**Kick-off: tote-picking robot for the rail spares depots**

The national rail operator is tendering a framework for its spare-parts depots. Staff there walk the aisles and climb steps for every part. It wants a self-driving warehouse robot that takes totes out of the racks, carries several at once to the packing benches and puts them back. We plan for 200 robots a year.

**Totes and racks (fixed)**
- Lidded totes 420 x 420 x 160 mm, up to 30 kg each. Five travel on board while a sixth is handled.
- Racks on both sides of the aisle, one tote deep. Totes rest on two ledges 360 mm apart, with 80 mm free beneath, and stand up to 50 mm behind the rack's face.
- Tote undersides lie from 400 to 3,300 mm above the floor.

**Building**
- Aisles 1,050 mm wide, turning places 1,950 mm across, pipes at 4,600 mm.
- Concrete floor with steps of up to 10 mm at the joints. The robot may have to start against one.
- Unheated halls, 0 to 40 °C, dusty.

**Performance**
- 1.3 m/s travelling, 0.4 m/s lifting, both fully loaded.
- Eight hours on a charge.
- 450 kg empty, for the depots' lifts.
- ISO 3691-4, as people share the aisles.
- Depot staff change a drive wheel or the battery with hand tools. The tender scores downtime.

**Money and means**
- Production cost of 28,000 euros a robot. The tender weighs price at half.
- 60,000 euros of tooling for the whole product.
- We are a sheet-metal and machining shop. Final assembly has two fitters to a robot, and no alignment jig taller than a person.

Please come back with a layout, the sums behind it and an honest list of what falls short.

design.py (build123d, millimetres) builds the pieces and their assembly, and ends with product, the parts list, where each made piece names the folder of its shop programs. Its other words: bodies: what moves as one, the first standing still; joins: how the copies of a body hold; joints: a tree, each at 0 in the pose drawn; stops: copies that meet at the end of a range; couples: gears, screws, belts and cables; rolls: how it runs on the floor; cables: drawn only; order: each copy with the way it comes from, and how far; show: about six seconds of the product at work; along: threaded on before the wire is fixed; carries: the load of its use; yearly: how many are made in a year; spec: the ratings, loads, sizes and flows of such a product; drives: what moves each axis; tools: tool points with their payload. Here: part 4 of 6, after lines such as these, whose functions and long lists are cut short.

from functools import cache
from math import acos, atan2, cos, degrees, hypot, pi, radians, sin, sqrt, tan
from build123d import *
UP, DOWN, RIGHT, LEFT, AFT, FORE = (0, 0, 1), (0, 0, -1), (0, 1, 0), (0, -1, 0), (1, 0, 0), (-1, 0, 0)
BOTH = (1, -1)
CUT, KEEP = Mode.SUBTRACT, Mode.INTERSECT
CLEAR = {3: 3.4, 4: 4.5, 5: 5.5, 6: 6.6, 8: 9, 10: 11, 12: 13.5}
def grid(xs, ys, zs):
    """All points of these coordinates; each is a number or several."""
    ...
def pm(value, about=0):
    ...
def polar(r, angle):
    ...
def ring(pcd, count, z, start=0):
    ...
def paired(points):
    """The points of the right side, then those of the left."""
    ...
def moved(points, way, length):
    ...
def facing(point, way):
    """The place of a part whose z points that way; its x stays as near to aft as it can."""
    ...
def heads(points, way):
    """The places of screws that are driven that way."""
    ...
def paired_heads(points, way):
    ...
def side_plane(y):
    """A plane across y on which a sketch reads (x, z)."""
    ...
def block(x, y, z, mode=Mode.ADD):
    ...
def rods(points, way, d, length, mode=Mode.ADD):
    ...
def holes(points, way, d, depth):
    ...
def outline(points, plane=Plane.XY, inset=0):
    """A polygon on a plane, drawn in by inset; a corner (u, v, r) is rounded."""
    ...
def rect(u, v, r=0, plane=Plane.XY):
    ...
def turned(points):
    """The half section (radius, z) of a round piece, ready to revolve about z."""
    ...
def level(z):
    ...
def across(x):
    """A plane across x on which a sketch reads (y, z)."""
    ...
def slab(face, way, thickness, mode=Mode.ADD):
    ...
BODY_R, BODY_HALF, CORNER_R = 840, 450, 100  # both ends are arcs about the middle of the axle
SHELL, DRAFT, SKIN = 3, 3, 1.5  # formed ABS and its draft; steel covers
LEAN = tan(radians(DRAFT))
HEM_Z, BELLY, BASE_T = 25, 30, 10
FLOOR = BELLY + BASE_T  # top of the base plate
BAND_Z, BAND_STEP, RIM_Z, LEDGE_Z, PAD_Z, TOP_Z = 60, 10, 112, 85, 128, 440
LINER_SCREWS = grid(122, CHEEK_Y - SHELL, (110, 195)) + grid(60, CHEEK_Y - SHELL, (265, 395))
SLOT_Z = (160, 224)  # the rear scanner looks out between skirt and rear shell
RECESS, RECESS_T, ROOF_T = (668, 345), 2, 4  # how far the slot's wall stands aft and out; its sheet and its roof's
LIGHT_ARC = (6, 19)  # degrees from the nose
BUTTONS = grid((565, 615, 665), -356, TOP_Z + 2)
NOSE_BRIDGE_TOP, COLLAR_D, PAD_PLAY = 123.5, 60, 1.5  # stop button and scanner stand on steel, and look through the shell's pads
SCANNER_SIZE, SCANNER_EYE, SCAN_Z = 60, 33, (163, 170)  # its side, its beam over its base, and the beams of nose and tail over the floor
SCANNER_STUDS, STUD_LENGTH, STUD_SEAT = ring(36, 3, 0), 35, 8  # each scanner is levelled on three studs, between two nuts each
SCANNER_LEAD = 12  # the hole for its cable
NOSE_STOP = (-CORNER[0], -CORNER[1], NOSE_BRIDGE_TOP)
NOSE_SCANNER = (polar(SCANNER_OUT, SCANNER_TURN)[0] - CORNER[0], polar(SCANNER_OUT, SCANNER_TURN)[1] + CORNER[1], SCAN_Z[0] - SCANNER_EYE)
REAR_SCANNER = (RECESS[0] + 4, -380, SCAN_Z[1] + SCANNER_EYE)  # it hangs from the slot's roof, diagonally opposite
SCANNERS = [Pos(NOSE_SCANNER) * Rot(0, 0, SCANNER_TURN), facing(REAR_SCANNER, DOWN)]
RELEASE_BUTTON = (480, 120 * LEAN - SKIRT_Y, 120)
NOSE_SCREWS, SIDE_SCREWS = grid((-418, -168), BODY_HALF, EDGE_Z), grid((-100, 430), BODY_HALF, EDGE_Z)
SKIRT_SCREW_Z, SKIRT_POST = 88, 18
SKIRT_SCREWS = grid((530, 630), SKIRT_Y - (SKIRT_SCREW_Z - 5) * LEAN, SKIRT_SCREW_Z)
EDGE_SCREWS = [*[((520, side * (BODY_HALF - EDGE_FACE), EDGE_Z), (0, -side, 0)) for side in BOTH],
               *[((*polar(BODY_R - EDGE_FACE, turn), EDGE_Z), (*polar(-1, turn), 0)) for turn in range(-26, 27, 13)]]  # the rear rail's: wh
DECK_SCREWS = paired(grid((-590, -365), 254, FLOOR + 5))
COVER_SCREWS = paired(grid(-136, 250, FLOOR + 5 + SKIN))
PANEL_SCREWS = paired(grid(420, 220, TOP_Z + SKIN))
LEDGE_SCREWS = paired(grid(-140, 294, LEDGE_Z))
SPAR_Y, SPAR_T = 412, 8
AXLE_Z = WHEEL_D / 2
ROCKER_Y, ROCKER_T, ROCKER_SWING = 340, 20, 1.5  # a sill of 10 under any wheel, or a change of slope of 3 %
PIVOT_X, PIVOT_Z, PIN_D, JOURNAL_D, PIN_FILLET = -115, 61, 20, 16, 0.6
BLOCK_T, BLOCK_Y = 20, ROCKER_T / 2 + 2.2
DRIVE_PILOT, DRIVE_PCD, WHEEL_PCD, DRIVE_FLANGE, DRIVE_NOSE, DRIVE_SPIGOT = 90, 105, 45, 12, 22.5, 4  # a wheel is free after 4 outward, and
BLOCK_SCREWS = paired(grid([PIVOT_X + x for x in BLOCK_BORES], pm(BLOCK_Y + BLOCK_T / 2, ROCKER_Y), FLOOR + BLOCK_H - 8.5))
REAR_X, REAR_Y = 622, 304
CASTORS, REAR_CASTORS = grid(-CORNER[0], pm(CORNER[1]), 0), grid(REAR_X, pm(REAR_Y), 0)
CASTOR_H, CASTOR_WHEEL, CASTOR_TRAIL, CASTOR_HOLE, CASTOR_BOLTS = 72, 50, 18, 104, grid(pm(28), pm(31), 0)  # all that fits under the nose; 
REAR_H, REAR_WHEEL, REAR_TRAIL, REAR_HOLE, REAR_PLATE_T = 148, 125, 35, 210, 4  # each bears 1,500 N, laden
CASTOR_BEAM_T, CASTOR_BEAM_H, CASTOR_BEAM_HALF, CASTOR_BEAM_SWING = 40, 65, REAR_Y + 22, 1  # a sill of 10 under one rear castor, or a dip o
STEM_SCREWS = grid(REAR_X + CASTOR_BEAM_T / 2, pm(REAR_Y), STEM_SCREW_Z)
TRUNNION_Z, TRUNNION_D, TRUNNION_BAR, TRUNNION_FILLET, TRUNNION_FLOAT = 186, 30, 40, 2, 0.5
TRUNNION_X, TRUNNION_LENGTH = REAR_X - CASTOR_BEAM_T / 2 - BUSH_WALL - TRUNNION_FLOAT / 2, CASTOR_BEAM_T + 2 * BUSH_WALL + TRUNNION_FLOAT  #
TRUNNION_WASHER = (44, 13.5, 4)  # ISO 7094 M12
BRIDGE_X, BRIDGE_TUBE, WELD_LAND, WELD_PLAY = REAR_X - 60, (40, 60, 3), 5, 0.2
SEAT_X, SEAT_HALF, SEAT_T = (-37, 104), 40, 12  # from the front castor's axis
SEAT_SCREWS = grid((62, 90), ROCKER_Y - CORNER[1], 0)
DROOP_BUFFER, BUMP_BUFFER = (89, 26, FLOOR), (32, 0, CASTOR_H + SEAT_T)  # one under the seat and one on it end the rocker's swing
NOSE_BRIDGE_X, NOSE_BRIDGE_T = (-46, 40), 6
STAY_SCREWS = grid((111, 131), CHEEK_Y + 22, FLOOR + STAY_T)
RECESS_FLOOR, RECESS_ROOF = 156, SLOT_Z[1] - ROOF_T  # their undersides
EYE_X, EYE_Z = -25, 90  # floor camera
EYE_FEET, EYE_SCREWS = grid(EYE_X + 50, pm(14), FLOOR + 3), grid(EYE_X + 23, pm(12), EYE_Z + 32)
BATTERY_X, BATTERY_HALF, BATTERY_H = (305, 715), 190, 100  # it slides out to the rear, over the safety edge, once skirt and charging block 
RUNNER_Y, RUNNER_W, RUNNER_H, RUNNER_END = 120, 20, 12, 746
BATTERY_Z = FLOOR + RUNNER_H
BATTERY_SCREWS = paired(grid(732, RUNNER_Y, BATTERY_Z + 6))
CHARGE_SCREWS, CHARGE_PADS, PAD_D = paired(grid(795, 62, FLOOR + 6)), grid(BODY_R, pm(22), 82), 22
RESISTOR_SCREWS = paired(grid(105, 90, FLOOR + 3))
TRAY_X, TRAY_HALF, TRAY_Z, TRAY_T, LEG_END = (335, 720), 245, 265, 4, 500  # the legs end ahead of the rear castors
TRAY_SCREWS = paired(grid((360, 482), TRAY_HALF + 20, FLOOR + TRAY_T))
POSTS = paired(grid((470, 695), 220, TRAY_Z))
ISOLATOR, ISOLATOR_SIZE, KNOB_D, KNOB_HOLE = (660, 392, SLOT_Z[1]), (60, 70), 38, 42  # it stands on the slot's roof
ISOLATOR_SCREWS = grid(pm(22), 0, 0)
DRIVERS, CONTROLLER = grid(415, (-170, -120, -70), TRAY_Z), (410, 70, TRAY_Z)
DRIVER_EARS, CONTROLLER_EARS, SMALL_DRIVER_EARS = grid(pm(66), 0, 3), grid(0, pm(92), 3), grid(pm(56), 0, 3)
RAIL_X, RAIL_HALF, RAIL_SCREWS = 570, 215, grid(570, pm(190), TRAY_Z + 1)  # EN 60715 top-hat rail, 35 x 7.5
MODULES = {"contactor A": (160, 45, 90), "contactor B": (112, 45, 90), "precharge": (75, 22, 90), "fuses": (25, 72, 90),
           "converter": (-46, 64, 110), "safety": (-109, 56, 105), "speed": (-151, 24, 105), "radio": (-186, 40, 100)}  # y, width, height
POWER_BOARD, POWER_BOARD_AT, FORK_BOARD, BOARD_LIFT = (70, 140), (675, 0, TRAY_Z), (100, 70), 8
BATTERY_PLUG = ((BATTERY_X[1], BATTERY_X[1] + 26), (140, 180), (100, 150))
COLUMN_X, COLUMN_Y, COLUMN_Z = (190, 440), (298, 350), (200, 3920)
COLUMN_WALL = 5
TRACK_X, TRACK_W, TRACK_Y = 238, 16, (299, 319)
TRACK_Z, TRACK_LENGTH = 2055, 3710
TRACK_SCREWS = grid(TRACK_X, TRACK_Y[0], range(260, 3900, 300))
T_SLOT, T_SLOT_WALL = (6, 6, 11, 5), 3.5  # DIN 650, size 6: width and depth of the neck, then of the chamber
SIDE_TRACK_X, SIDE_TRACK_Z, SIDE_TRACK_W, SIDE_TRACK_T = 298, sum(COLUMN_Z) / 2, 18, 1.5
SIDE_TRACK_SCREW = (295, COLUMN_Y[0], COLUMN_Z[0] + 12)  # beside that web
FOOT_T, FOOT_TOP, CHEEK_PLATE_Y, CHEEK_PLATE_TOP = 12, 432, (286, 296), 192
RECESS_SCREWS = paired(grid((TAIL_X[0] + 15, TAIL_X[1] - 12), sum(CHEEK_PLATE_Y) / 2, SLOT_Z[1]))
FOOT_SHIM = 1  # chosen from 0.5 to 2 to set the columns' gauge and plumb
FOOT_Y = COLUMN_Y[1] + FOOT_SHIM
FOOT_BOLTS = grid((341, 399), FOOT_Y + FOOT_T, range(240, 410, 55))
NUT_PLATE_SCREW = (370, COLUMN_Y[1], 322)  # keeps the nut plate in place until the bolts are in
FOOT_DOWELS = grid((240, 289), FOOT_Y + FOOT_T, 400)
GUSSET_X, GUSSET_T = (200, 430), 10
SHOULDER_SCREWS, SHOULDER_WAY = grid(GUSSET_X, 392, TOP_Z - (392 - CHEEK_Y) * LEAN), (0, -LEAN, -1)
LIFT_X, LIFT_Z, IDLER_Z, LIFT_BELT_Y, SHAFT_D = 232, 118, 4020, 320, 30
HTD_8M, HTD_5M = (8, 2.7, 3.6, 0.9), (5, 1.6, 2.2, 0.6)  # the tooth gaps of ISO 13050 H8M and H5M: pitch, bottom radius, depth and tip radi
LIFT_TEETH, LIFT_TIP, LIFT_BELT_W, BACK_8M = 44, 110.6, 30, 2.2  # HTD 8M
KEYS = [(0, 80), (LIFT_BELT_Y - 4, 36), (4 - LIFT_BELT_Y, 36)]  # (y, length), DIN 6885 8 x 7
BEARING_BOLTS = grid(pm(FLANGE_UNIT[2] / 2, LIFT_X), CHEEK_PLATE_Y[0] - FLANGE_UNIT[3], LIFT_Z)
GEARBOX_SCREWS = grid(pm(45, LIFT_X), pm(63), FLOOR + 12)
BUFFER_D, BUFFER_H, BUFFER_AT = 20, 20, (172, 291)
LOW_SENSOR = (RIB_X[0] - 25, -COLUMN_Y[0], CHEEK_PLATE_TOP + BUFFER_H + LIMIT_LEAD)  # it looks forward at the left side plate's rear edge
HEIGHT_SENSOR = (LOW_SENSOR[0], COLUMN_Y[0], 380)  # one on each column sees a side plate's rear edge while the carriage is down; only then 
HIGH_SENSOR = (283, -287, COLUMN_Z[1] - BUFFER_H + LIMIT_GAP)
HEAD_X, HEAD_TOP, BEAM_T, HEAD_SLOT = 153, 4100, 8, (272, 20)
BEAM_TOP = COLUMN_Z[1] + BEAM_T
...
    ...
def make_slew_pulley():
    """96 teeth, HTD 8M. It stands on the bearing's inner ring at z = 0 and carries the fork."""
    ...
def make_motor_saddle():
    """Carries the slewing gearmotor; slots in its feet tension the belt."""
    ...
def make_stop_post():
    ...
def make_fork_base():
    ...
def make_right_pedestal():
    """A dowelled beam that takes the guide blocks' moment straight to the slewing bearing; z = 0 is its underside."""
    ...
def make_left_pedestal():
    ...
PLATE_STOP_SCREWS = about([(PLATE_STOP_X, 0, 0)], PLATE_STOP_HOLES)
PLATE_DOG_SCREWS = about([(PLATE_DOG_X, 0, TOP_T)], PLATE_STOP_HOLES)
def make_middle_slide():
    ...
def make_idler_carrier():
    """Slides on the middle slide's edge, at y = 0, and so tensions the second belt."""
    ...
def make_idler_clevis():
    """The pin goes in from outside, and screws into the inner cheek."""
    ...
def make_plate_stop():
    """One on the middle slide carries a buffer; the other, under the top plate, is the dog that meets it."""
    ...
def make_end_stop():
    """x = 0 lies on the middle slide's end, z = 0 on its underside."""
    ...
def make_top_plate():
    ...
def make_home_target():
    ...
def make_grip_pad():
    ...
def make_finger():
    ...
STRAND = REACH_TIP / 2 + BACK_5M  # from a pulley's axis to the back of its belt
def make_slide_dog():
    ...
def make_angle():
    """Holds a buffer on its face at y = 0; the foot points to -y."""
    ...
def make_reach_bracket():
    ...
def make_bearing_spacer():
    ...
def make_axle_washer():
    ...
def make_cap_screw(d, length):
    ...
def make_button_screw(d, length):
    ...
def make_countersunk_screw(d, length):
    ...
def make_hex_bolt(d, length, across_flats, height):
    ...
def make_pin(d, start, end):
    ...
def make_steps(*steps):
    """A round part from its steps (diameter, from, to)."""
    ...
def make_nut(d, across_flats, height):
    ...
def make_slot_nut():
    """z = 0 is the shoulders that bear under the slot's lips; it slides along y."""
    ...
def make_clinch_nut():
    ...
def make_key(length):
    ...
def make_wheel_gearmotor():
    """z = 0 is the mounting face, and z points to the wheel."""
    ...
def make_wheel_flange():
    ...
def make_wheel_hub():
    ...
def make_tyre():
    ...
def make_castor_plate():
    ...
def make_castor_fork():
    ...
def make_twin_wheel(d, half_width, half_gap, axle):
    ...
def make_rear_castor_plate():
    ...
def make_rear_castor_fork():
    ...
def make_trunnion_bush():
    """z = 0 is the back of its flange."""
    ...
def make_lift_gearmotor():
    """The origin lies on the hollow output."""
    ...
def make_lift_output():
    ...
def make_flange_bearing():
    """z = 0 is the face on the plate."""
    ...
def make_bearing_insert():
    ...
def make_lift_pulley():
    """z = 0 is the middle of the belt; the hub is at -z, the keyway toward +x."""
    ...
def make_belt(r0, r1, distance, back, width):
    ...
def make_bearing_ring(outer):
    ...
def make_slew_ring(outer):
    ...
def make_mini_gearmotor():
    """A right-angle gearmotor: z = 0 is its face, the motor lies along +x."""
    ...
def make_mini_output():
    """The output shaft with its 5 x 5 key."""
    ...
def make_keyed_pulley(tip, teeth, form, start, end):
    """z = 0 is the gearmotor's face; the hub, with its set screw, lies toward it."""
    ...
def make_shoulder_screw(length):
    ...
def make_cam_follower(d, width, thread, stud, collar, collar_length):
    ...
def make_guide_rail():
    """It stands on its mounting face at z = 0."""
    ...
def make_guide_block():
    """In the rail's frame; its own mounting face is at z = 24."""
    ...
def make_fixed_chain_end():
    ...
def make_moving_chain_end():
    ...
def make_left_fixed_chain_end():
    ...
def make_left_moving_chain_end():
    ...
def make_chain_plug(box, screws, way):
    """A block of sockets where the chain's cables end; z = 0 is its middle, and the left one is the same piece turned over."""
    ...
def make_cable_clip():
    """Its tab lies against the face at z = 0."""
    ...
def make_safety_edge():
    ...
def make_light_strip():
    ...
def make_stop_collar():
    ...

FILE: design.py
@cache
def make_stop_mushroom():
    with BuildPart() as head:
        revolve(turned([(0, 14), (11, 14), (11, 20), (20, 20), (20, 30, 6), (0, 32)]), Axis.Z)
    return head.part


def make_push_button():
    return make_steps((22, -32, 0), (29, 0, 3), (20, 3, 5))


@cache
def make_scanner():
    """It stands on z = 0, where its lead leaves."""
    half, (low, high) = SCANNER_SIZE / 2, pm(-13, SCANNER_EYE)
    with BuildPart() as scanner:
        slab(rect(pm(half), pm(half), 5), UP, low)
        rods([(0, 0, low)], UP, 50, high - low)
        slab(rect(pm(half), pm(half), 5, level(high)), UP, 18)
        holes(SCANNER_STUDS, UP, 5, STUD_SEAT)
    return scanner.part


@cache
def make_isolator():
    """It stands on z = 0; its shaft runs up to the knob."""
    side, height = ISOLATOR_SIZE
    with BuildPart() as switch:
        slab(rect(pm(side / 2), pm(side / 2), 5), UP, height)
        rods([(0, 0, height)], UP, 20, TOP_Z - 10 - ISOLATOR[2] - height)
        holes(ISOLATOR_SCREWS, UP, 4, 9)
    return switch.part


@cache
def make_isolator_knob():
    """z = 0 is the top of the rear shell; the hole takes a padlock."""
    with BuildPart() as knob:
        rods([(0, 0, -10)], UP, KNOB_D, 14)
        slab(rect(pm(KNOB_D / 2 - 1), pm(5), 4, level(4)), UP, 18)
        holes([(8, -5, 13)], RIGHT, 7, 10)
    return knob.part


@cache
def make_floor_camera():
    x = EYE_SCREWS[0][0] - 3
    with BuildPart() as camera:
        block((2 * EYE_X - x, x), pm(20), (EYE_Z + 12, EYE_Z + 58))
        rods([(EYE_X, 0, EYE_Z)], UP, 30, 12)
        holes(moved(EYE_SCREWS, FORE, 3), FORE, 4, 8)
    return camera.part


@cache
def make_fork_camera():
    with BuildPart() as camera:
        block(pm(20), pm(20), (0, 34))
        rods([(20, 0, 18)], AFT, 22, 8)
        holes([(x - CAMERA_X, 0, 0) for x, _, _ in CAMERA_SCREWS], UP, 4, 8)
    return camera.part


def make_barrel_sensor():
    """M12 x 1; z = 0 is the sensing face."""
    return make_pin(12, -32, 0)


def make_flanged_sensor():
    return make_steps((12, -32, 0), (16, 0, 1.5))


@cache
def make_block_sensor():
    """It lies on z = 0 and senses toward +y; its screws are 25 behind the sensing face."""
    with BuildPart() as sensor:
        slab(rect(pm(14), (-33, 0), 2), UP, 16)
        holes(grid(pm(8), -25, 0), UP, CLEAR[4], 16)
    return sensor.part


@cache
def make_battery():
    with BuildPart() as battery:
        block(BATTERY_X, pm(BATTERY_HALF), (BATTERY_Z, BATTERY_Z + BATTERY_H))
        fillet(battery.edges().filter_by(Axis.Z), 10)
        for x, y, z in BATTERY_SCREWS:
            block((BATTERY_X[1], x + 14), pm(18, y), (BATTERY_Z, z))
        holes(BATTERY_SCREWS, DOWN, CLEAR[8], 6)
        block(*BATTERY_PLUG)
        slab(rect((BATTERY_X[1] - 10, BATTERY_X[1] + 40), pm(65), 10, level(120)) - rect((BATTERY_X[1], BATTERY_X[1] + 30), pm(55), 4, level(120)), UP, 14)  # handle
    return battery.part


def eared_box(length, width, height, ears, clear, plugs=(), plug_width=14):
    """A case on z = 0 whose foot reaches out to its screws; plugs stand on its top."""
    slab(rect(pm(length / 2), pm(width / 2), 2), UP, height)
    slab(rect(pm(max(abs(x) for x, _, _ in ears) + 8), pm(max(abs(y) for _, y, _ in ears) + 8), 2), UP, ears[0][2])
    holes(ears, DOWN, clear, ears[0][2])
    for x, y in plugs:
        block(pm(7, x), pm(plug_width / 2, y), (height, height + 8))


DRIVER_PLUGS = {"motor": -45, "encoder": -27, "bus": -9, "torque off": 9, "logic": 27, "supply": 45}
CONTROLLER_PLUGS = [(x, y) for x in (-45, -15, 15, 45) for y in (-55, 0, 55)]


@cache
def make_servo_driver():
    with BuildPart() as driver:
        eared_box(116, 36, 88, DRIVER_EARS, CLEAR[4], [(x, 0) for x in DRIVER_PLUGS.values()], 28)
    return driver.part


@cache
def make_small_driver():
    with BuildPart() as driver:
        eared_box(96, 70, 28, SMALL_DRIVER_EARS, CLEAR[4])
    return driver.part


@cache
def make_controller():
    with BuildPart() as controller:
        eared_box(130, 166, 55, CONTROLLER_EARS, CLEAR[4], CONTROLLER_PLUGS)
    return controller.part


@cache
def make_brake_resistor():
    with BuildPart() as resistor:
        eared_box(40, 160, 24, [(0, y, 3) for _, y, _ in RESISTOR_SCREWS], CLEAR[5])
    return resistor.part


@cache
def make_charge_contacts():
    x = CHARGE_SCREWS[0][0]
    with BuildPart() as contacts:
        eared_box(36, 96, 66, [(0, y, 6) for _, y, _ in CHARGE_SCREWS], CLEAR[6])
        rods([(0, y, z - FLOOR) for _, y, z in CHARGE_PADS], AFT, PAD_D, BODY_R - x)
    return contacts.part


@cache
def make_din_rail():
    half = [(13.5, 0), (13.5, 6.5), (17.5, 6.5), (17.5, 7.5), (12.5, 7.5), (12.5, 1)]
    with BuildPart() as rail:
        slab(outline(half + [(-x, z) for x, z in half[::-1]], side_plane(-RAIL_HALF)), RIGHT, 2 * RAIL_HALF)
        holes([(0, y, 0) for _, y, _ in RAIL_SCREWS], UP, CLEAR[4], 1)
    return rail.part


@cache
def make_rail_module(name):
    """A module that snaps over the rail's lips; a row of terminals runs along each side."""
    _, width, height = MODULES[name]
    with BuildPart() as module:
        slab(outline([(-45, 4), (45, 4), (45, height - 22), (23, height - 22), (23, height), (-23, height), (-23, height - 22), (-45, height - 22)], side_plane(-width / 2)), RIGHT, width)
        block(pm(17), pm(width / 2), (0, 7.5), CUT)
        block(pm(17.55), pm(width / 2), (6.45, 7.5), CUT)
    return module.part


@cache
def make_antenna():
    with BuildPart() as antenna:
        revolve(turned([(0, -8), (5, -8), (5, 0), (12, 0), (12, 22), (11, 24), (10, 122, 6), (0, 122)]), Axis.Z)
    return antenna.part


@cache
def make_grommet(hole, wall, bore):
    """A push-in grommet with a flange and a tapered barb; the wall lies below z = 0."""
    r = hole / 2
    flange, barb = [(r, 0), (r + 1.5, 0), (r + 1.5, 2), (bore / 2, 2)], [(bore / 2, -wall - 2), (r - 1, -wall - 2), (r + 0.8, -wall), (r, -wall)]
    with BuildPart() as grommet:
        revolve(turned(flange + barb), Axis.Z)
    return grommet.part


@cache
def make_tube_plug():
    w, h, wall = ARM_TUBE
    with BuildPart() as plug:
        slab(rect(pm(w / 2), pm(h / 2), 4, across(0)), AFT, 3)
        slab(rect(pm(w / 2 - wall), pm(h / 2 - wall), 1, across(0)), FORE, 10)
    return plug.part


@cache
def make_tote():
    (length, width, height), (pocket, pitch, depth) = TOTE, TOTE_POCKET
    with BuildPart() as tote:  # a closed box, drawn solid
        slab(rect(pm(length / 2), pm(width / 2), 6), UP, height)
        slab([rect(pm(pocket / 2, x), pm(pocket / 2, y), 4, level(height)) for x, y, _ in grid((-pitch, 0, pitch), (-pitch, 0, pitch), 0)], DOWN, depth, CUT)
    return tote.part


@cache
def make_standoff(d, across_flats, length, stud, depth):
    with BuildPart() as standoff:
        slab(outline([polar(across_flats / sqrt(3), 60 * k) for k in range(6)]), UP, length)
        rods([(0, 0, 0)], DOWN, d, stud)
        holes([(0, 0, length)], DOWN, d, depth)
    return standoff.part


# ---------------------------------------------------------------- places
def at_all(points):
    return [Pos(p) for p in points]


def sides(y, x=0, z=0):
    return at_all(paired([(x, y, z)]))

def turned_over(z):
    """A piece on the right between two heights, and the same piece turned over on the left."""
    return [Pos(0, 0, sum(z) / 2) * Rot(turn, 0, 0) for turn in (0, 180)]


def on_each(frames, places):
    return [frame * at for frame in frames for at in places]


HERE = Location()
CASTOR_AXLES = about(CASTORS, [(CASTOR_TRAIL, 0, CASTOR_WHEEL / 2)]) + about(REAR_CASTORS, [(REAR_TRAIL, 0, REAR_WHEEL / 2)])
SEATS = [Pos(x, y, CASTOR_H + SEAT_T / 2) * Rot(turn, 0, 0) for (x, y, _), turn in zip(CASTORS, (0, 180))]
ENDS = [Rot(0, 0, 180), HERE]
PIVOTS = paired([(PIVOT_X, ROCKER_Y, PIVOT_Z)])
TRUNNION_AT = facing((TRUNNION_X, 0, TRUNNION_Z), AFT)
MOUNTS = paired_heads([(0, ROCKER_Y - ROCKER_T / 2, AXLE_Z)], LEFT)
LIFT_AXIS = Pos(LIFT_X, 0, LIFT_Z)
SHAFT_BEARINGS = paired_heads([(LIFT_X, CHEEK_PLATE_Y[0], LIFT_Z)], RIGHT)
LIFT_PULLEYS = [Plane((LIFT_X, side * LIFT_BELT_Y, LIFT_Z), UP, (0, side, 0)).location for side in BOTH]
IDLERS, IDLER_SEATS = paired_heads([(LIFT_X, LIFT_BELT_Y, IDLER_Z)], LEFT), at_all(grid(0, 0, (-IDLER_STACK, IDLER_WEB / 2)))
BUFFERS = heads(paired([(*BUFFER_AT, CHEEK_PLATE_TOP)]), DOWN) + heads(paired([(*BUFFER_AT, COLUMN_Z[1])]), UP) + [FORK * at * facing((0, 0, FIRST_Z - FORK_BASE_T), RIGHT) for at in ANGLES[:2]]
BUFFERS += at_all([p for buffer in (DROOP_BUFFER, BUMP_BUFFER) for p in paired(about(CASTORS[:1], [buffer]))])
SENSOR_NUTS = [*[CARRIAGE * facing((x, y, z), way) for (x, _, z), y, way in zip(GAP_SENSORS, (ARM_Y + PLATE_T, SIDE_Y), (RIGHT, LEFT))], CARRIAGE * Pos(*SLEW_SENSOR[:2], PLATFORM_TOP),
               FORK * Pos(TOTE_SENSOR) * Pos(0, 0, -SHELL - 4), Pos(*HIGH_SENSOR[:2], BEAM_TOP),
               *[facing(p, LEFT) for p in moved(shelf_points([SHELF_SENSOR]), LEFT, SHELF_T)], FORK * Pos(FORK_SWITCH) * Pos(0, 0, -SHELL - 4)]
LOWER_LIMIT = Plane(LOW_SENSOR, DOWN, RIGHT).location
HEIGHT_SENSORS = [Plane(p, (0, 0, side), (0, -side, 0)).location for p, side in zip(paired([HEIGHT_SENSOR]), BOTH)]
ARM_AT = Pos(0, -COLUMN_Y[1] - ARM_TUBE[0] / 2, ARM_Z)
LEVELS = at_all(grid(0, 0, SHELVES))
ON_RAIL = {name: Pos(RAIL_X, y, TRAY_Z) for name, (y, _, _) in MODULES.items()}
STANDOFFS = at_all(about([POWER_BOARD_AT], board_holes(POWER_BOARD))) + on_each([FORK], at_all(about([FORK_BOARD_AT], board_holes(FORK_BOARD))))
ISOLATOR_AT = Pos(ISOLATOR)
SCANNER_SEATS = [(NOSE_SCANNER[2] - NOSE_BRIDGE_TOP, NOSE_BRIDGE_T), (RECESS_ROOF - REAR_SCANNER[2], ROOF_T)]  # how far each stands off its plate, and the plate's thickness
STUD_NUTS = [at * nut for at, (gap, t) in zip(SCANNERS, SCANNER_SEATS) for depth, way in ((gap, DOWN), (gap + t, UP)) for nut in heads(moved(SCANNER_STUDS, DOWN, depth), way)]
STOP_BUTTONS = [Pos(NOSE_STOP), facing(MAST_STOP, LEFT)]
PUSH_BUTTONS = [*at_all(BUTTONS), facing(RELEASE_BUTTON, (0, -1, LEAN))]
PANEL_NUTS = [at * Pos(0, 0, -5 - grip) for at, grip in zip([STOP_BUTTONS[0], *PUSH_BUTTONS], (NOSE_BRIDGE_T, SHELL + 2, SHELL + 2, SHELL + 2, SHELL))]
SLEW_AT = CARRIAGE * Pos(SLEW_X, 0, SLEW_Z)
MINIS = [CARRIAGE * Pos(SLEW_X + SLEW_CENTRES, 0, SLEW_FACE) * Rot(0, 0, 90), FORK * facing((FIRST_X[0], REACH_FACE, FIRST_Z), RIGHT)]
SMALL_DRIVERS = [CARRIAGE * Pos(SLEW_DRIVER), FORK * Pos(REACH_DRIVER)]
RAILS = [FORK * facing(p, DOWN) for z in (MIDDLE_Z, TOP_PLATE_Z) for p in paired([(0, GUIDE_Y, z + GUIDE_SEAT)])]
REACH_IDLERS = [FORK * facing(p, RIGHT) for p in [(FIRST_X[1], -REACH_Y, FIRST_Z), *grid(SECOND_X, REACH_Y, SECOND_Z)]]
PLATE_STOPS, END_STOP_AT = at_all([(PLATE_STOP_X, 0, MIDDLE_Z + MIDDLE_T), (PLATE_DOG_X, 0, TOP_PLATE_Z - PLATE_STOP[2])]), Pos(SLIDE_X[1], 0, MIDDLE_Z)
PLATE_BUFFERS = [facing((x, 0, MIDDLE_Z + MIDDLE_T + PLATE_STOP[2] / 2), way) for x, way in ((PLATE_STOP_X + PLATE_STOP[0] / 2, AFT), (SLIDE_X[1], FORE))]
PLATE_SHIM_TOP = SECOND_Z + STRAND + PLATE_SHIM_T
FIXED_PLUG_HOLES, MOVING_PLUG_HOLES = (tuple((x, face, z - sum(box[2]) / 2) for x, _, z in screws)
                                       for box, screws, face in ((FIXED_PLUG, FIXED_PLUG_SCREWS, COLUMN_Y[1]), (MOVING_PLUG, MOVING_PLUG_SCREWS, SIDE_Y + PLATE_T)))


if __name__ == "__main__":
    assembly = Compound(children=[
        # welded frame
        HERE * make_base_plate(),  # Base plate-1
        *[at * make_spar() for at in at_all(paired([(0, SPAR_Y + SPAR_T / 2, FLOOR)]))],  # Spar
        *[at * make_mast_foot() for at in sides(FOOT_Y + FOOT_T / 2)],  # Mast foot
        *[at * make_gusset() for at in [Pos(x, 0, 0) * Rot(0, 0, turn) for turn in (0, 180) for x in GUSSET_X]],  # Gusset
        *[at * make_bearing_plate() for at in sides(sum(CHEEK_PLATE_Y) / 2)],  # Bearing plate
        *[at * make_column_seat() for at in sides((CHEEK_PLATE_Y[1] + FOOT_Y) / 2, z=COLUMN_Z[0])],  # Column seat
        Pos(BRIDGE_X, 0, TRUNNION_Z) * make_castor_bridge(),  # Castor bridge-1
        TRUNNION_AT * make_trunnion(),  # Trunnion-1
        *[at * make_nose_bridge() for at in at_all(CASTORS)],  # Nose bridge
        *[at * make_battery_guide() for at in sides(BATTERY_HALF + 2.5, z=FLOOR)],  # Battery guide
        *[at * make_battery_runner() for at in sides(RUNNER_Y, z=FLOOR)],  # Battery runner
        # running gear
        *[at * make_castor_plate() for at in at_all(CASTORS)],  # Castor plate
        *[at * make_castor_fork() for at in at_all(CASTORS)],  # Castor fork
        *[at * make_twin_wheel(CASTOR_WHEEL, 23, 5.1, 12) for at in [facing(p, RIGHT) for p in CASTOR_AXLES[:2]]],  # Castor wheel
        *[at * make_cap_screw(6, 12) for at in heads(about(CASTORS, moved(CASTOR_BOLTS, UP, CASTOR_H - 5)), UP)],  # Castor screw
        *[at * make_castor_seat() for at in SEATS],  # Castor seat
        *[at * make_cap_screw(8, 25) for at in heads(paired(about(CASTORS[:1], moved(SEAT_SCREWS, UP, CASTOR_H + SEAT_T))), DOWN)],  # Seat screw
        Pos(REAR_X, 0, 0) * make_castor_beam(),  # Castor beam-1
        *[at * make_trunnion_bush() for at in [facing((REAR_X - k * CASTOR_BEAM_T / 2, 0, TRUNNION_Z), (k, 0, 0)) for k in BOTH]],  # Trunnion bush
        TRUNNION_AT * Pos(0, 0, TRUNNION_LENGTH) * make_tube(*TRUNNION_WASHER),  # Trunnion washer-1
        TRUNNION_AT * Pos(0, 0, TRUNNION_LENGTH + TRUNNION_WASHER[2]) * make_cap_screw(12, 20),  # Trunnion screw with thread lock-1
        *[at * make_rear_castor_plate() for at in at_all(REAR_CASTORS)],  # Rear castor plate
        *[at * make_rear_castor_fork() for at in at_all(REAR_CASTORS)],  # Rear castor fork
        *[at * make_twin_wheel(REAR_WHEEL, 33, 7.1, 20) for at in [facing(p, RIGHT) for p in CASTOR_AXLES[2:]]],  # Rear castor wheel
        *[at * make_cap_screw(8, 25) for at in heads(STEM_SCREWS, FORE)],  # Rear castor screw
        *[at * make_rocker() for at in sides(ROCKER_Y)],  # Rocker
        *[at * make_rocker_pin() for at in [facing(p, RIGHT) for p in PIVOTS]],  # Rocker pin
        *[at * make_pivot_block() for at in at_all([(x, y + k * (BLOCK_Y + BLOCK_T / 2), FLOOR) for x, y, _ in PIVOTS for k in BOTH])],  # Pivot block
        *[at * make_rocker_bush() for at in [facing((x, y + k * BLOCK_Y, z), (0, k, 0)) for x, y, z in PIVOTS for k in BOTH]],  # Rocker bush
        *[at * make_cap_screw(8, 40) for at in heads(BLOCK_SCREWS, DOWN)],  # Pivot block screw
        *[at * make_wheel_gearmotor() for at in MOUNTS],  # Wheel gearmotor
        *[at * make_wheel_flange() for at in MOUNTS],  # Wheel flange
        *[at * make_cap_screw(6, 25) for at in on_each(MOUNTS, heads(ring(DRIVE_PCD, 6, -DRIVE_FLANGE, 30), UP))],  # Gearmotor screw
        *[at * make_wheel_hub() for at in MOUNTS],  # Wheel hub
        *[at * make_tyre() for at in MOUNTS],  # Tyre
        *[at * make_cap_screw(8, 25) for at in on_each(MOUNTS, heads(ring(WHEEL_PCD, 6, DRIVE_NOSE + 12), DOWN))],  # Wheel screw
        # lift drive
        LIFT_AXIS * make_lift_gearmotor(),  # Lift gearmotor-1
        LIFT_AXIS * make_lift_output(),  # Lift output-1
        *[at * make_cap_screw(8, 20) for at in heads(GEARBOX_SCREWS, DOWN)],  # Gearbox screw
        Plane(LIFT_AXIS.position, UP, RIGHT).location * make_lift_shaft(),  # Lift shaft-1
        LIFT_AXIS * Pos(0, 0, SHAFT_D / 2 - 4) * make_key(KEYS[0][1]),  # Gearbox key-1
        *[at * make_key(KEYS[1][1]) for at in [LIFT_AXIS * Pos(0, y, SHAFT_D / 2 - 4) for y, _ in KEYS[1:]]],  # Pulley key
        *[at * make_flange_bearing() for at in SHAFT_BEARINGS],  # Flange bearing
        *[at * make_bearing_insert() for at in SHAFT_BEARINGS],  # Bearing insert
        *[at * make_pin(6, -8, 0) for at in on_each(SHAFT_BEARINGS, heads([(SHAFT_D / 2 + 8, 0, 36.5)], FORE))],  # Insert set screw
        *[at * make_cap_screw(10, 25) for at in paired_heads(BEARING_BOLTS, RIGHT)],  # Bearing bolt
        *[at * make_lift_pulley() for at in LIFT_PULLEYS],  # Lift pulley
        *[at * make_pin(6, -10, 0) for at in on_each(LIFT_PULLEYS, heads([(-25, 0, -26)], AFT))],  # Pulley set screw
        *[at * make_belt(LIFT_TIP / 2, LIFT_TIP / 2, IDLER_Z - LIFT_Z, BACK_8M, LIFT_BELT_W) for at in LIFT_PULLEYS],  # Lift belt
        *[at * make_steps((6, -10, 0), (BUFFER_D, 0, BUFFER_H)) for at in BUFFERS],  # Buffer
        LOWER_LIMIT * make_block_sensor(),  # Lower limit sensor-1
        *[at * make_cap_screw(4, 25) for at in on_each([LOWER_LIMIT], heads(grid(pm(8), -25, 16), DOWN))],  # Lower limit screw
        *[at * make_block_sensor() for at in HEIGHT_SENSORS],  # Height sensor
        *[at * make_cap_screw(4, 25) for at in on_each(HEIGHT_SENSORS, heads(grid(pm(8), -25, 16), DOWN))],  # Height screw
        facing(HIGH_SENSOR, DOWN) * make_barrel_sensor(),  # Upper limit sensor-1
        # mast
        HERE * make_right_column(),  # Right column-1
        HERE * make_left_column(),  # Left column-1
        *[at * make_track() for at in [Pos(TRACK_X, 0, TRACK_Z) * Rot(0, 0, turn) * Pos(0, TRACK_Y[0], 0) for turn in (0, 180)]],  # Track
        *[at * make_countersunk_screw(5, 30) for at in paired_heads(TRACK_SCREWS, RIGHT)],  # Track screw
        *[at * make_slot_nut() for at in paired_heads([(x, TRACK_Y[1] + T_SLOT[1], z) for x, _, z in TRACK_SCREWS], RIGHT)],  # Track nut
        *[at * make_side_track() for at in at_all(grid(SIDE_TRACK_X, pm(COLUMN_Y[0] + SIDE_TRACK_T / 2), SIDE_TRACK_Z))],  # Side track
        *[at * make_button_screw(3, 6) for at in paired_heads([SIDE_TRACK_SCREW], RIGHT)],  # Side track screw with thread lock
        *[at * make_nut_plate() for at in sides(COLUMN_Y[1] - COLUMN_WALL - 6)],  # Nut plate
        *[at * make_countersunk_screw(5, 16) for at in paired_heads([NUT_PLATE_SCREW], LEFT)],  # Nut plate screw
        *[at * make_foot_shim() for at in sides(FOOT_Y - FOOT_SHIM / 2)],  # Foot shim
        *[at * make_pin(10, 0, 18) for at in [facing(p, (0, -p[1], 0)) for p in paired(FOOT_DOWELS)]],  # Foot dowel
        *[at * make_cap_screw(12, 30) for at in paired_heads(FOOT_BOLTS, LEFT)],  # Foot bolt
        Pos(TIE_X, 0, TIE_Z) * make_tie_tube(),  # Tie tube-1
        *[at * make_tie_plate() for at in sides(COLUMN_Y[0] - TIE_PLATE / 2, TIE_X, TIE_Z)],  # Tie plate
        *[at * make_cap_screw(8, 25) for at in paired_heads(TIE_SCREWS, RIGHT)],  # Tie screw
        HERE * make_head_beam(),  # Head beam-1
        Pos(BEAM_LEAD) * make_grommet(14, BEAM_T, 6),  # Beam grommet-1
        *[at * make_cap_screw(8, 25) for at in heads(paired(BEAM_SCREWS), DOWN)],  # Beam screw
        *[at * make_axle_yoke() for at in sides(YOKE_Y, LIFT_X)],  # Axle yoke
        *[at * make_cap_screw(8, 25) for at in heads(YOKE_SCREWS, UP)],  # Yoke screw
        facing((LIFT_X, 0, IDLER_Z), RIGHT) * make_idler_axle(),  # Idler axle-1
        *[at * make_hex_bolt(10, 70, 16, 6.4) for at in heads(paired([(LIFT_X, YOKE_Y, YOKE_TOP)]), DOWN)],  # Jack screw
        *[at * make_lift_idler() for at in IDLERS],  # Lift idler
        *[at * make_bearing_ring(False) for at in on_each(IDLERS, IDLER_SEATS)],  # Idler bearing inner
        *[at * make_bearing_ring(True) for at in on_each(IDLERS, IDLER_SEATS)],  # Idler bearing outer
        *[at * make_bearing_spacer() for at in on_each(IDLERS, [Pos(0, 0, -IDLER_WEB / 2)])],  # Bearing spacer
        *[at * make_axle_washer() for at in on_each(IDLERS, [Pos(0, 0, IDLER_STACK)])],  # Axle washer
        *[at * make_cap_screw(8, 16) for at in on_each(IDLERS, [Pos(0, 0, IDLER_STACK + 3)])],  # Axle screw
        HERE * make_head_cover(),  # Head cover-1
        *[at * make_button_screw(4, 10) for at in heads(HEAD_SCREWS, FORE)],  # Head screw
        HERE * make_right_guard(),  # Right guard-1
        HERE * make_left_guard(),  # Left guard-1
        *[turned_over(z)[k] * Pos(0, COLUMN_Y[1], 0) * make_cable_duct() for k in (0, 1) for z in DUCT_Z],  # Cable duct
        *[at * make_button_screw(4, 8) for at in paired_heads(GUARD_SCREWS, LEFT)],  # Guard screw
        *[at * make_guard_cap() for at in on_each(turned_over((GUARD_Z[1], GUARD_Z[1] + CAP_H)), [Pos(0, COLUMN_Y[1], 0)])],  # Guard cap
        *[at * make_cap_screw(4, 16) for at in paired_heads(moved(CAP_SCREWS, LEFT, 4.5), LEFT)],  # Cap screw
        HERE * make_fixed_chain_end(),  # Fixed chain end-1
        HERE * make_left_fixed_chain_end(),  # Left fixed chain end-1
        *[at * make_button_screw(4, 6) for at in paired_heads(CHAIN_ANCHOR, AFT)],  # Chain anchor screw
        *[at * make_chain_plug(FIXED_PLUG, FIXED_PLUG_HOLES, LEFT) for at in turned_over(FIXED_PLUG[2])],  # Fixed chain connector
        *[at * make_button_screw(4, 8) for at in paired_heads(FIXED_PLUG_SCREWS, LEFT)],  # Fixed connector screw
        facing(ARM_LEAD, LEFT) * make_grommet(14, COLUMN_WALL, 4),  # Column grommet-1
        ARM_AT * make_antenna_arm(),  # Antenna arm-1
        *[at * make_cap_screw(5, 8) for at in heads(ARM_SCREWS, RIGHT)],  # Arm screw
        *[at * make_tube_plug() for at in [ARM_AT * Pos(x, 0, 0) * Rot(0, 0, turn) for x, turn in zip(ARM_X, (180, 0))]],  # Arm plug
        ARM_AT * Pos(ANTENNA_X, 0, ARM_TUBE[1] / 2) * make_antenna(),  # Antenna-1
        # shelves
        *[at * make_right_shelf_arm() for at in LEVELS],  # Right shelf arm
        *[at * make_left_shelf_arm() for at in LEVELS],  # Left shelf arm
        *[at * make_shelf_back() for at in LEVELS],  # Shelf back
        *[at * make_tote_guide() for at in on_each(LEVELS, [Pos(TOTE_X + 12, 0, 0) * Rot(0, 0, turn) * Pos(0, TOTE_GUIDE_Y, 0) for turn in (0, 180)])],  # Tote guide
        *[at * make_button_screw(6, 12) for at in paired_heads(shelf_points(SHELF_SCREWS), RIGHT)],  # Shelf screw
        *[at * make_barrel_sensor() for at in [facing(p, LEFT) for p in moved(shelf_points([SHELF_SENSOR]), LEFT, 8)]],  # Shelf sensor
        *[at * make_tote() for at in at_all(grid(TOTE_X, 0, SHELVES))],  # Tote
        # electrics in the chassis
        HERE * make_battery(),  # Battery-1
        *[at * make_cap_screw(8, 16) for at in heads(BATTERY_SCREWS, DOWN)],  # Battery screw
        Pos(CHARGE_SCREWS[0][0], 0, FLOOR) * make_charge_contacts(),  # Charging contacts-1
        *[at * make_cap_screw(6, 16) for at in heads(CHARGE_SCREWS, DOWN)],  # Contact screw
        Pos(RESISTOR_SCREWS[0][0], 0, FLOOR) * make_brake_resistor(),  # Brake resistor-1
        *[at * make_cap_screw(5, 12) for at in heads(RESISTOR_SCREWS, DOWN)],  # Resistor screw
        HERE * make_camera_bracket(),  # Camera bracket-1
        *[at * make_cap_screw(5, 12) for at in heads(EYE_FEET, DOWN)],  # Camera bracket screw
        HERE * make_floor_camera(),  # Floor camera-1
        *[at * make_cap_screw(4, 8) for at in heads(EYE_SCREWS, FORE)],  # Floor camera screw
        HERE * make_electronics_tray(),  # Electronics tray-1

        *[at * make_cap_screw(6, 12) for at in heads(TRAY_SCREWS, DOWN)],  # Tray screw
        *[at * make_hatch_post() for at in at_all(POSTS)],  # Hatch post
        *[at * make_cap_screw(5, 12) for at in heads(moved(POSTS, DOWN, TRAY_T), UP)],  # Hatch post screw
        *[at * make_servo_driver() for at in at_all(DRIVERS)],  # Servo driver
        Pos(CONTROLLER) * make_controller(),  # Controller-1
        *[at * make_cap_screw(4, 8) for at in heads(about(DRIVERS, DRIVER_EARS) + about([CONTROLLER], CONTROLLER_EARS), DOWN)],  # Device screw
        Pos(RAIL_X, 0, TRAY_Z) * make_din_rail(),  # Mounting rail-1
        *[at * make_button_screw(4, 5) for at in heads(RAIL_SCREWS, DOWN)],  # Mounting rail screw
        ISOLATOR_AT * make_isolator(),  # Isolator-1
        Pos(*ISOLATOR[:2], TOP_Z) * make_isolator_knob(),  # Isolator knob-1
        *[ISOLATOR_AT * at * make_cap_screw(4, 10) for at in heads(moved(ISOLATOR_SCREWS, DOWN, ROOF_T), UP)],  # Isolator screw
        ON_RAIL["precharge"] * make_rail_module("precharge"),  # Precharge relay-1
        *[at * make_rail_module("contactor A") for at in [ON_RAIL["contactor A"], ON_RAIL["contactor B"]]],  # Contactor
        ON_RAIL["fuses"] * make_rail_module("fuses"),  # Fuse block-1
        ON_RAIL["converter"] * make_rail_module("converter"),  # Converter-1
        ON_RAIL["safety"] * make_rail_module("safety"),  # Safety controller-1
        ON_RAIL["speed"] * make_rail_module("speed"),  # Speed monitor-1
        ON_RAIL["radio"] * make_rail_module("radio"),  # Radio-1
        Pos(POWER_BOARD_AT) * Pos(0, 0, BOARD_LIFT) * make_power_board(),  # Power board-1
        *[at * make_standoff(3, 5.5, BOARD_LIFT, 5, 6) for at in STANDOFFS],  # Standoff
        *[at * make_button_screw(3, 6) for at in [at * Pos(0, 0, BOARD_LIFT + 1.6) for at in STANDOFFS]],  # Board screw
        *[at * make_scanner() for at in SCANNERS],  # Scanner
        *[at * make_pin(5, -STUD_LENGTH, 0) for at in on_each(SCANNERS, at_all(moved(SCANNER_STUDS, UP, STUD_SEAT)))],  # Scanner stud
        *[at * make_nut(5, 8, 4.7) for at in STUD_NUTS],  # Scanner nut
        *[at * make_stop_collar() for at in STOP_BUTTONS],  # Stop button
        *[at * make_stop_mushroom() for at in STOP_BUTTONS],  # Stop mushroom
        *[at * make_push_button() for at in PUSH_BUTTONS],  # Push button
        *[at * make_nut(22, 27, 5) for at in PANEL_NUTS],  # Panel nut
        *[at * make_light_strip() for at in [Rot(0, 0, 180 - LIGHT_ARC[1]), Rot(0, 0, 180 + LIGHT_ARC[0])]],  # Light strip
        *[at * make_edge_rail() for at in ENDS],  # Edge rail
        *[at * make_countersunk_screw(5, 16) for at in on_each(ENDS, [facing(point, -Vector(way)) for point, way in EDGE_SCREWS])],  # Edge rail screw
        *[at * make_safety_edge() for at in ENDS],  # Safety edge
        # shells and covers
        HERE * make_front_shell(),  # Front shell-1
        HERE * make_right_side_shell(),  # Right side shell-1
        HERE * make_left_side_shell(),  # Left side shell-1
        HERE * make_right_cheek_liner(),  # Right cheek liner-1
        HERE * make_left_cheek_liner(),  # Left cheek liner-1
        HERE * make_right_liner_stay(),  # Right liner stay-1
        HERE * make_left_liner_stay(),  # Left liner stay-1
        *[at * make_cap_screw(5, 12) for at in heads(paired(STAY_SCREWS), DOWN)],  # Stay screw
        *[at * make_button_screw(4, 6) for at in paired_heads(LINER_SCREWS, RIGHT)],  # Liner screw
        HERE * make_rear_shell(),  # Rear shell-1
        HERE * make_rear_skirt(),  # Rear skirt-1
        HERE * make_slot_floor(),  # Slot floor-1
        HERE * make_slot_wall(),  # Slot wall-1
        HERE * make_slot_roof(),  # Slot roof-1
        Pos(*REAR_SCANNER[:2], SLOT_Z[1]) * make_grommet(SCANNER_LEAD, ROOF_T, 5.5),  # Roof grommet-1
        *[at * make_button_screw(5, 12) for at in heads(RECESS_SCREWS, DOWN)],  # Slot screw
        *[at * make_button_screw(5, 12) for at in paired_heads(moved(NOSE_SCREWS, RIGHT, 10 * LEAN), LEFT)],  # Nose screw
        *[at * make_ledge_post() for at in at_all([(x, y, FLOOR) for x, y, _ in LEDGE_SCREWS])],  # Ledge post
        *[at * make_cap_screw(5, 20) for at in heads([(x, y, BELLY) for x, y, _ in LEDGE_SCREWS], UP)],  # Ledge post screw
        *[at * make_button_screw(5, 12) for at in heads(LEDGE_SCREWS, DOWN)],  # Ledge screw
        *[at * make_button_screw(5, 12) for at in paired_heads(SIDE_SCREWS, LEFT)],  # Side screw
        *[at * make_standoff(5, 8, SKIRT_POST, 8, 11) for at in paired_heads([(x, SPAR_Y + SPAR_T, z) for x, _, z in SKIRT_SCREWS], LEFT)],  # Skirt standoff
        *[at * make_button_screw(5, 12) for at in paired_heads(SKIRT_SCREWS, LEFT)],  # Skirt screw
        *[at * make_button_screw(5, 12) for at in paired_heads(SHOULDER_SCREWS, SHOULDER_WAY)],  # Shoulder screw
        HERE * make_deck(),  # Deck-1
        *[at * make_button_screw(5, 16) for at in heads(DECK_SCREWS + COVER_SCREWS, DOWN)],  # Deck screw
        HERE * make_sloped_cover(),  # Sloped cover-1
        HERE * make_camera_hood(),  # Camera hood-1
        *[at * make_clinch_nut() for at in [facing(p, DOWN) for p in moved(PANEL_SCREWS, DOWN, 2 * SKIN)]],  # Clinch nut
        HERE * make_rear_panel(),  # Rear panel-1
        *[at * make_button_screw(5, 16) for at in heads([(x, y, TOP_Z + SKIN) for x, y, _ in POSTS], DOWN)],  # Panel screw
        *[at * make_button_screw(5, 6) for at in heads(PANEL_SCREWS, DOWN)],  # Panel front screw
        Pos(BUTTONS[1]) * make_button_plate(),  # Button plate-1
        # carriage
        CARRIAGE * make_right_side_plate(),  # Right side plate-1
        CARRIAGE * make_left_side_plate(),  # Left side plate-1
        CARRIAGE * make_right_carriage_arm(),  # Right carriage arm-1
        CARRIAGE * make_left_carriage_arm(),  # Left carriage arm-1
        *[CARRIAGE * at * make_cap_screw(8, 20) for at in paired_heads(moved(ARM_BOLTS, RIGHT, 8.5), RIGHT)],  # Arm bolt
        *[CARRIAGE * at * make_pin(6, 0, 24) for at in paired_heads(ARM_DOWELS, LEFT)],  # Arm dowel
        CARRIAGE * make_platform(),  # Platform-1
        *[CARRIAGE * at * make_cap_screw(8, 30) for at in paired_heads(PLATFORM_BOLTS, LEFT)],  # Platform bolt
        CARRIAGE * make_carriage_apron(),  # Carriage apron-1
        *[CARRIAGE * at * make_button_screw(5, 12) for at in heads(APRON_SCREWS, AFT)],  # Apron screw
        *[CARRIAGE * at * make_cam_follower(*TRACK_ROLLER) for at in paired_heads(moved(ROLLERS, RIGHT, ROLLER_WASHER), LEFT)],  # Track roller
        *[CARRIAGE * at * make_tube(24, 13, ROLLER_WASHER) for at in paired_heads(ROLLERS, LEFT)],  # Track roller washer
        *[CARRIAGE * at * make_nut(10, 17, 5) for at in paired_heads(moved(ROLLERS, LEFT, PLATE_T), RIGHT)],  # Track roller nut
        *[CARRIAGE * at * make_cam_follower(*SIDE_ROLLER) for at in heads(paired(SIDE_ROLLERS), FORE)],  # Side roller
        *[CARRIAGE * at * make_tube(*SIDE_WASHER) for at in heads(paired(moved(SIDE_ROLLERS, FORE, NUT_WINDOW[0])), AFT)],  # Side roller washer
        *[CARRIAGE * at * make_nut(8, 13, 6.8) for at in heads(paired(moved(SIDE_ROLLERS, FORE, NUT_WINDOW[0] + SIDE_WASHER[2])), AFT)],  # Side roller nut
        *[CARRIAGE * at * make_guide_shoe() for at in turned_over(SHOE_Z)],  # Guide shoe
        *[CARRIAGE * at * make_cap_screw(5, 25) for at in paired_heads(moved(SHOE_SCREWS, LEFT, 5.5), LEFT)],  # Shoe screw with thread lock
        *[CARRIAGE * at * make_belt_lug() for at in [Pos(0, 0, sum(LUG_Z) / 2) * Rot(turn, 0, 0) * Pos(0, SIDE_Y + PLATE_T, 0) for turn in (0, 180)]],  # Belt lug
        *[CARRIAGE * at * make_cap_screw(8, 20) for at in paired_heads(moved(LUG_BOLTS, RIGHT, 8.5), RIGHT)],  # Lug bolt
        *[CARRIAGE * at * make_lift_clamp() for at in [Plane((BELT_FACE, y, sum(LUG_Z) / 2), UP, FORE).location for y in pm(LIFT_BELT_Y)]],  # Lift clamp
        *[CARRIAGE * at * make_cap_screw(5, 30) for at in heads(paired(LUG_SCREWS), AFT)],  # Lift clamp screw
        CARRIAGE * make_moving_chain_end(),  # Moving chain end-1
        CARRIAGE * make_left_moving_chain_end(),  # Left moving chain end-1
        *[CARRIAGE * at * make_button_screw(4, 12) for at in paired_heads(CHAIN_SCREWS, LEFT)],  # Chain lug screw
        *[CARRIAGE * at * make_chain_plug(MOVING_PLUG, MOVING_PLUG_HOLES, RIGHT) for at in turned_over(MOVING_PLUG[2])],  # Moving chain connector
        *[CARRIAGE * at * make_button_screw(4, 20) for at in paired_heads(MOVING_PLUG_SCREWS, RIGHT)],  # Moving connector screw
        *[CARRIAGE * at * make_barrel_sensor() for at in heads(GAP_SENSORS, RIGHT)],  # Overhang sensor
        CARRIAGE * Pos(SLEW_X, 0, PLATFORM_Z) * make_cable_pan(),  # Cable pan-1
        CARRIAGE * Pos(LOOP_CLIP) * make_cable_clip(),  # Cable clip-1
        *[CARRIAGE * at * make_button_screw(4, 10) for at in heads(about([LOOP_CLIP], [CLIP_HOLE]) + PAN_SCREWS, UP)],  # Pan screw
        SLEW_AT * make_slew_ring(True),  # Slewing outer ring-1
        SLEW_AT * make_slew_ring(False),  # Slewing inner ring-1
        *[CARRIAGE * at * make_cap_screw(8, 30) for at in heads(moved(RING_SCREWS, DOWN, 8.5), DOWN)],  # Ring screw
        SLEW_AT * Pos(0, 0, SLEW_RING[3]) * make_slew_pulley(),  # Slew pulley-1
        CARRIAGE * Pos(SLEW_X + SLEW_CENTRES, 0, PLATFORM_TOP) * make_motor_saddle(),  # Motor saddle-1
        *[CARRIAGE * at * make_cap_screw(6, 16) for at in heads(SADDLE_SCREWS, DOWN)],  # Saddle screw
        MINIS[0] * make_mini_gearmotor(),  # Slew gearmotor-1
        MINIS[0] * make_mini_output(),  # Slew output-1
        MINIS[0] * make_keyed_pulley(SLEW_TIP[1], SLEW_TEETH[1], HTD_8M, 16, 38),  # Slew pinion-1
        CARRIAGE * Pos(SLEW_X, 0, sum(SLEW_BELT_Z) / 2) * make_belt(SLEW_TIP[0] / 2, SLEW_TIP[1] / 2, SLEW_CENTRES, BACK_8M, SLEW_BELT_Z[1] - SLEW_BELT_Z[0]),  # Slew belt-1
        *[at * make_button_screw(5, 12) for at in on_each(MINIS, heads(moved(MINI_BOLTS, UP, 4), DOWN))],  # Face screw
        *[at * make_pin(4, -6, 0) for at in on_each(MINIS, heads([(-13, 0, 11)], AFT))],  # Pinion set screw
        *[at * make_stop_post() for at in [*on_each([CARRIAGE], at_all(SLEW_STOPS)), FORK * facing((-STOP_R, 0, 0), DOWN)]],  # Stop post
        *[at * make_button_screw(8, 25) for at in [*on_each([CARRIAGE], heads(moved(SLEW_STOPS, DOWN, PLATE_T), UP)), FORK * Pos(-STOP_R, 0, FORK_BASE_T)]],  # Stop screw
        *[CARRIAGE * at * make_tube(STOP_PAD, STOP_POST[0] - 0.6, 30) for at in at_all(moved(SLEW_STOPS, UP, 13))],  # Stop pad
        CARRIAGE * Pos(SLEW_SENSOR) * make_barrel_sensor(),  # Slew home sensor-1
        *[at * make_nut(12, 17, 4) for at in SENSOR_NUTS],  # Sensor nut
        *[at * make_small_driver() for at in SMALL_DRIVERS],  # Small driver
        *[at * make_cap_screw(4, 10) for at in on_each(SMALL_DRIVERS, heads(SMALL_DRIVER_EARS, DOWN))],  # Small driver screw
        # fork
        FORK * make_fork_base(),  # Fork base-1
        *[FORK * at * make_cap_screw(8, 70) for at in heads(HUB_SCREWS, DOWN)],  # Hub screw
        FORK * Pos(0, 0, FORK_BASE_T) * make_right_pedestal(),  # Right pedestal-1
        FORK * Pos(0, 0, FORK_BASE_T) * make_left_pedestal(),  # Left pedestal-1
        *[FORK * at * make_pin(8, 0, 20) for at in at_all(moved(paired(PEDESTAL_DOWELS), UP, FORK_BASE_T - DOWEL_SEAT))],  # Pedestal dowel
        *[FORK * at * make_cap_screw(8, 100) for at in heads(moved(PEDESTAL_BOLTS, UP, PEDESTAL_H - 8.5), DOWN)],  # Pedestal bolt
        *[at * make_guide_rail() for at in RAILS],  # Guide rail
        *[at * make_guide_block() for at in on_each(RAILS, at_all(grid(GUIDE_X, 0, 0)))],  # Guide block
        *[FORK * at * make_cap_screw(4, 50) for at in heads(moved(GUIDE_SCREWS, UP, 4.5), UP)],  # Pedestal screw
        *[FORK * at * make_cap_screw(4, 16) for at in heads(moved(GUIDE_SCREWS, UP, MIDDLE_Z + 4.5), UP)],  # Block screw
        *[at * make_cap_screw(4, 16) for at in on_each(RAILS[:2], heads(grid(RAIL_HOLES, 0, 7.2), DOWN))],  # Slide rail screw
        *[at * make_cap_screw(4, 14) for at in on_each(RAILS[2:], heads(grid(RAIL_HOLES, 0, 7.2), DOWN))],  # Plate rail screw
        FORK * Pos(0, 0, MIDDLE_Z) * make_middle_slide(),  # Middle slide-1
        FORK * Pos(0, 0, TOP_PLATE_Z) * make_top_plate(),  # Top plate-1
        *[FORK * at * make_finger() for at in at_all(FINGERS)],  # Finger
        *[FORK * at * make_button_screw(4, 12) for at in heads(about(FINGERS, FINGER_SCREWS), DOWN)],  # Finger screw
        *[FORK * at * make_grip_pad() for at in at_all(GRIP_PADS)],  # Grip pad
        FORK * Pos(HOME_TARGET) * make_home_target(),  # Home target-1
        FORK * facing(HOME_TARGET, DOWN) * make_countersunk_screw(4, 8),  # Home target screw-1
        *[FORK * at * make_plate_stop() for at in PLATE_STOPS],  # Plate stop
        FORK * END_STOP_AT * make_end_stop(),  # End stop-1
        *[FORK * at * make_button_screw(5, 16) for at in heads(END_STOP_SCREWS, FORE)],  # End stop screw
        *[FORK * at * make_steps((4, -10, 0), (PLATE_BUFFER[0], 0, PLATE_BUFFER[1])) for at in PLATE_BUFFERS],  # Plate buffer
        *[FORK * at * make_cap_screw(5, 25) for at in heads(moved(PLATE_STOP_SCREWS, UP, MIDDLE_Z + 5.5), UP)],  # Plate stop screw
        *[FORK * at * make_countersunk_screw(5, 20) for at in heads(moved(PLATE_DOG_SCREWS, UP, TOP_PLATE_Z), DOWN)],  # Plate dog screw
        FORK * Pos(sum(DOG_X) / 2, 0, MIDDLE_Z) * make_slide_dog(),  # Slide dog-1
        *[FORK * at * make_cap_screw(6, 20) for at in heads(moved(DOG_SCREWS, DOWN, 6.5), DOWN)],  # Dog screw
        *[FORK * at * make_angle() for at in ANGLES],  # Angle
        *[FORK * at * make_cap_screw(5, 12) for at in heads(placed(ANGLES, ANGLE_FEET), DOWN)],  # Angle screw
        FORK * Pos(FIRST_X[0], REACH_FACE, FORK_BASE_T) * make_reach_bracket(),  # Reach bracket-1
        *[FORK * at * make_cap_screw(6, 12) for at in heads(REACH_FEET, DOWN)],  # Reach bracket screw
        MINIS[1] * make_mini_gearmotor(),  # Reach gearmotor-1
        MINIS[1] * make_mini_output(),  # Reach output-1
        MINIS[1] * make_keyed_pulley(REACH_TIP, REACH_TEETH, HTD_5M, 20.5, 37.5),  # Reach pulley-1
        FORK * Pos(CLEVIS_AT) * make_idler_clevis(),  # Idler clevis-1
        *[FORK * at * make_tube(10, 5.3, 1) for at in at_all(moved(about([CLEVIS_AT], CLEVIS_HOLES), DOWN, FORK_BASE_T + 1))],  # Clevis washer
        *[FORK * at * make_cap_screw(5, 25) for at in heads(moved(about([CLEVIS_AT], CLEVIS_HOLES), DOWN, FORK_BASE_T + 1), UP)],  # Clevis screw
        FORK * facing((FIRST_X[1], CLEVIS_GAP / 2 - REACH_Y, FIRST_Z), LEFT) * make_shoulder_screw((CLEVIS[1] + CLEVIS_GAP) / 2),  # Idler pin-1
        *[FORK * at * make_idler_carrier() for at in [Pos(x, MIDDLE_HALF, SECOND_Z) * Rot(0, turn, 0) for x, turn in zip(SECOND_X, (0, 180))]],  # Idler carrier
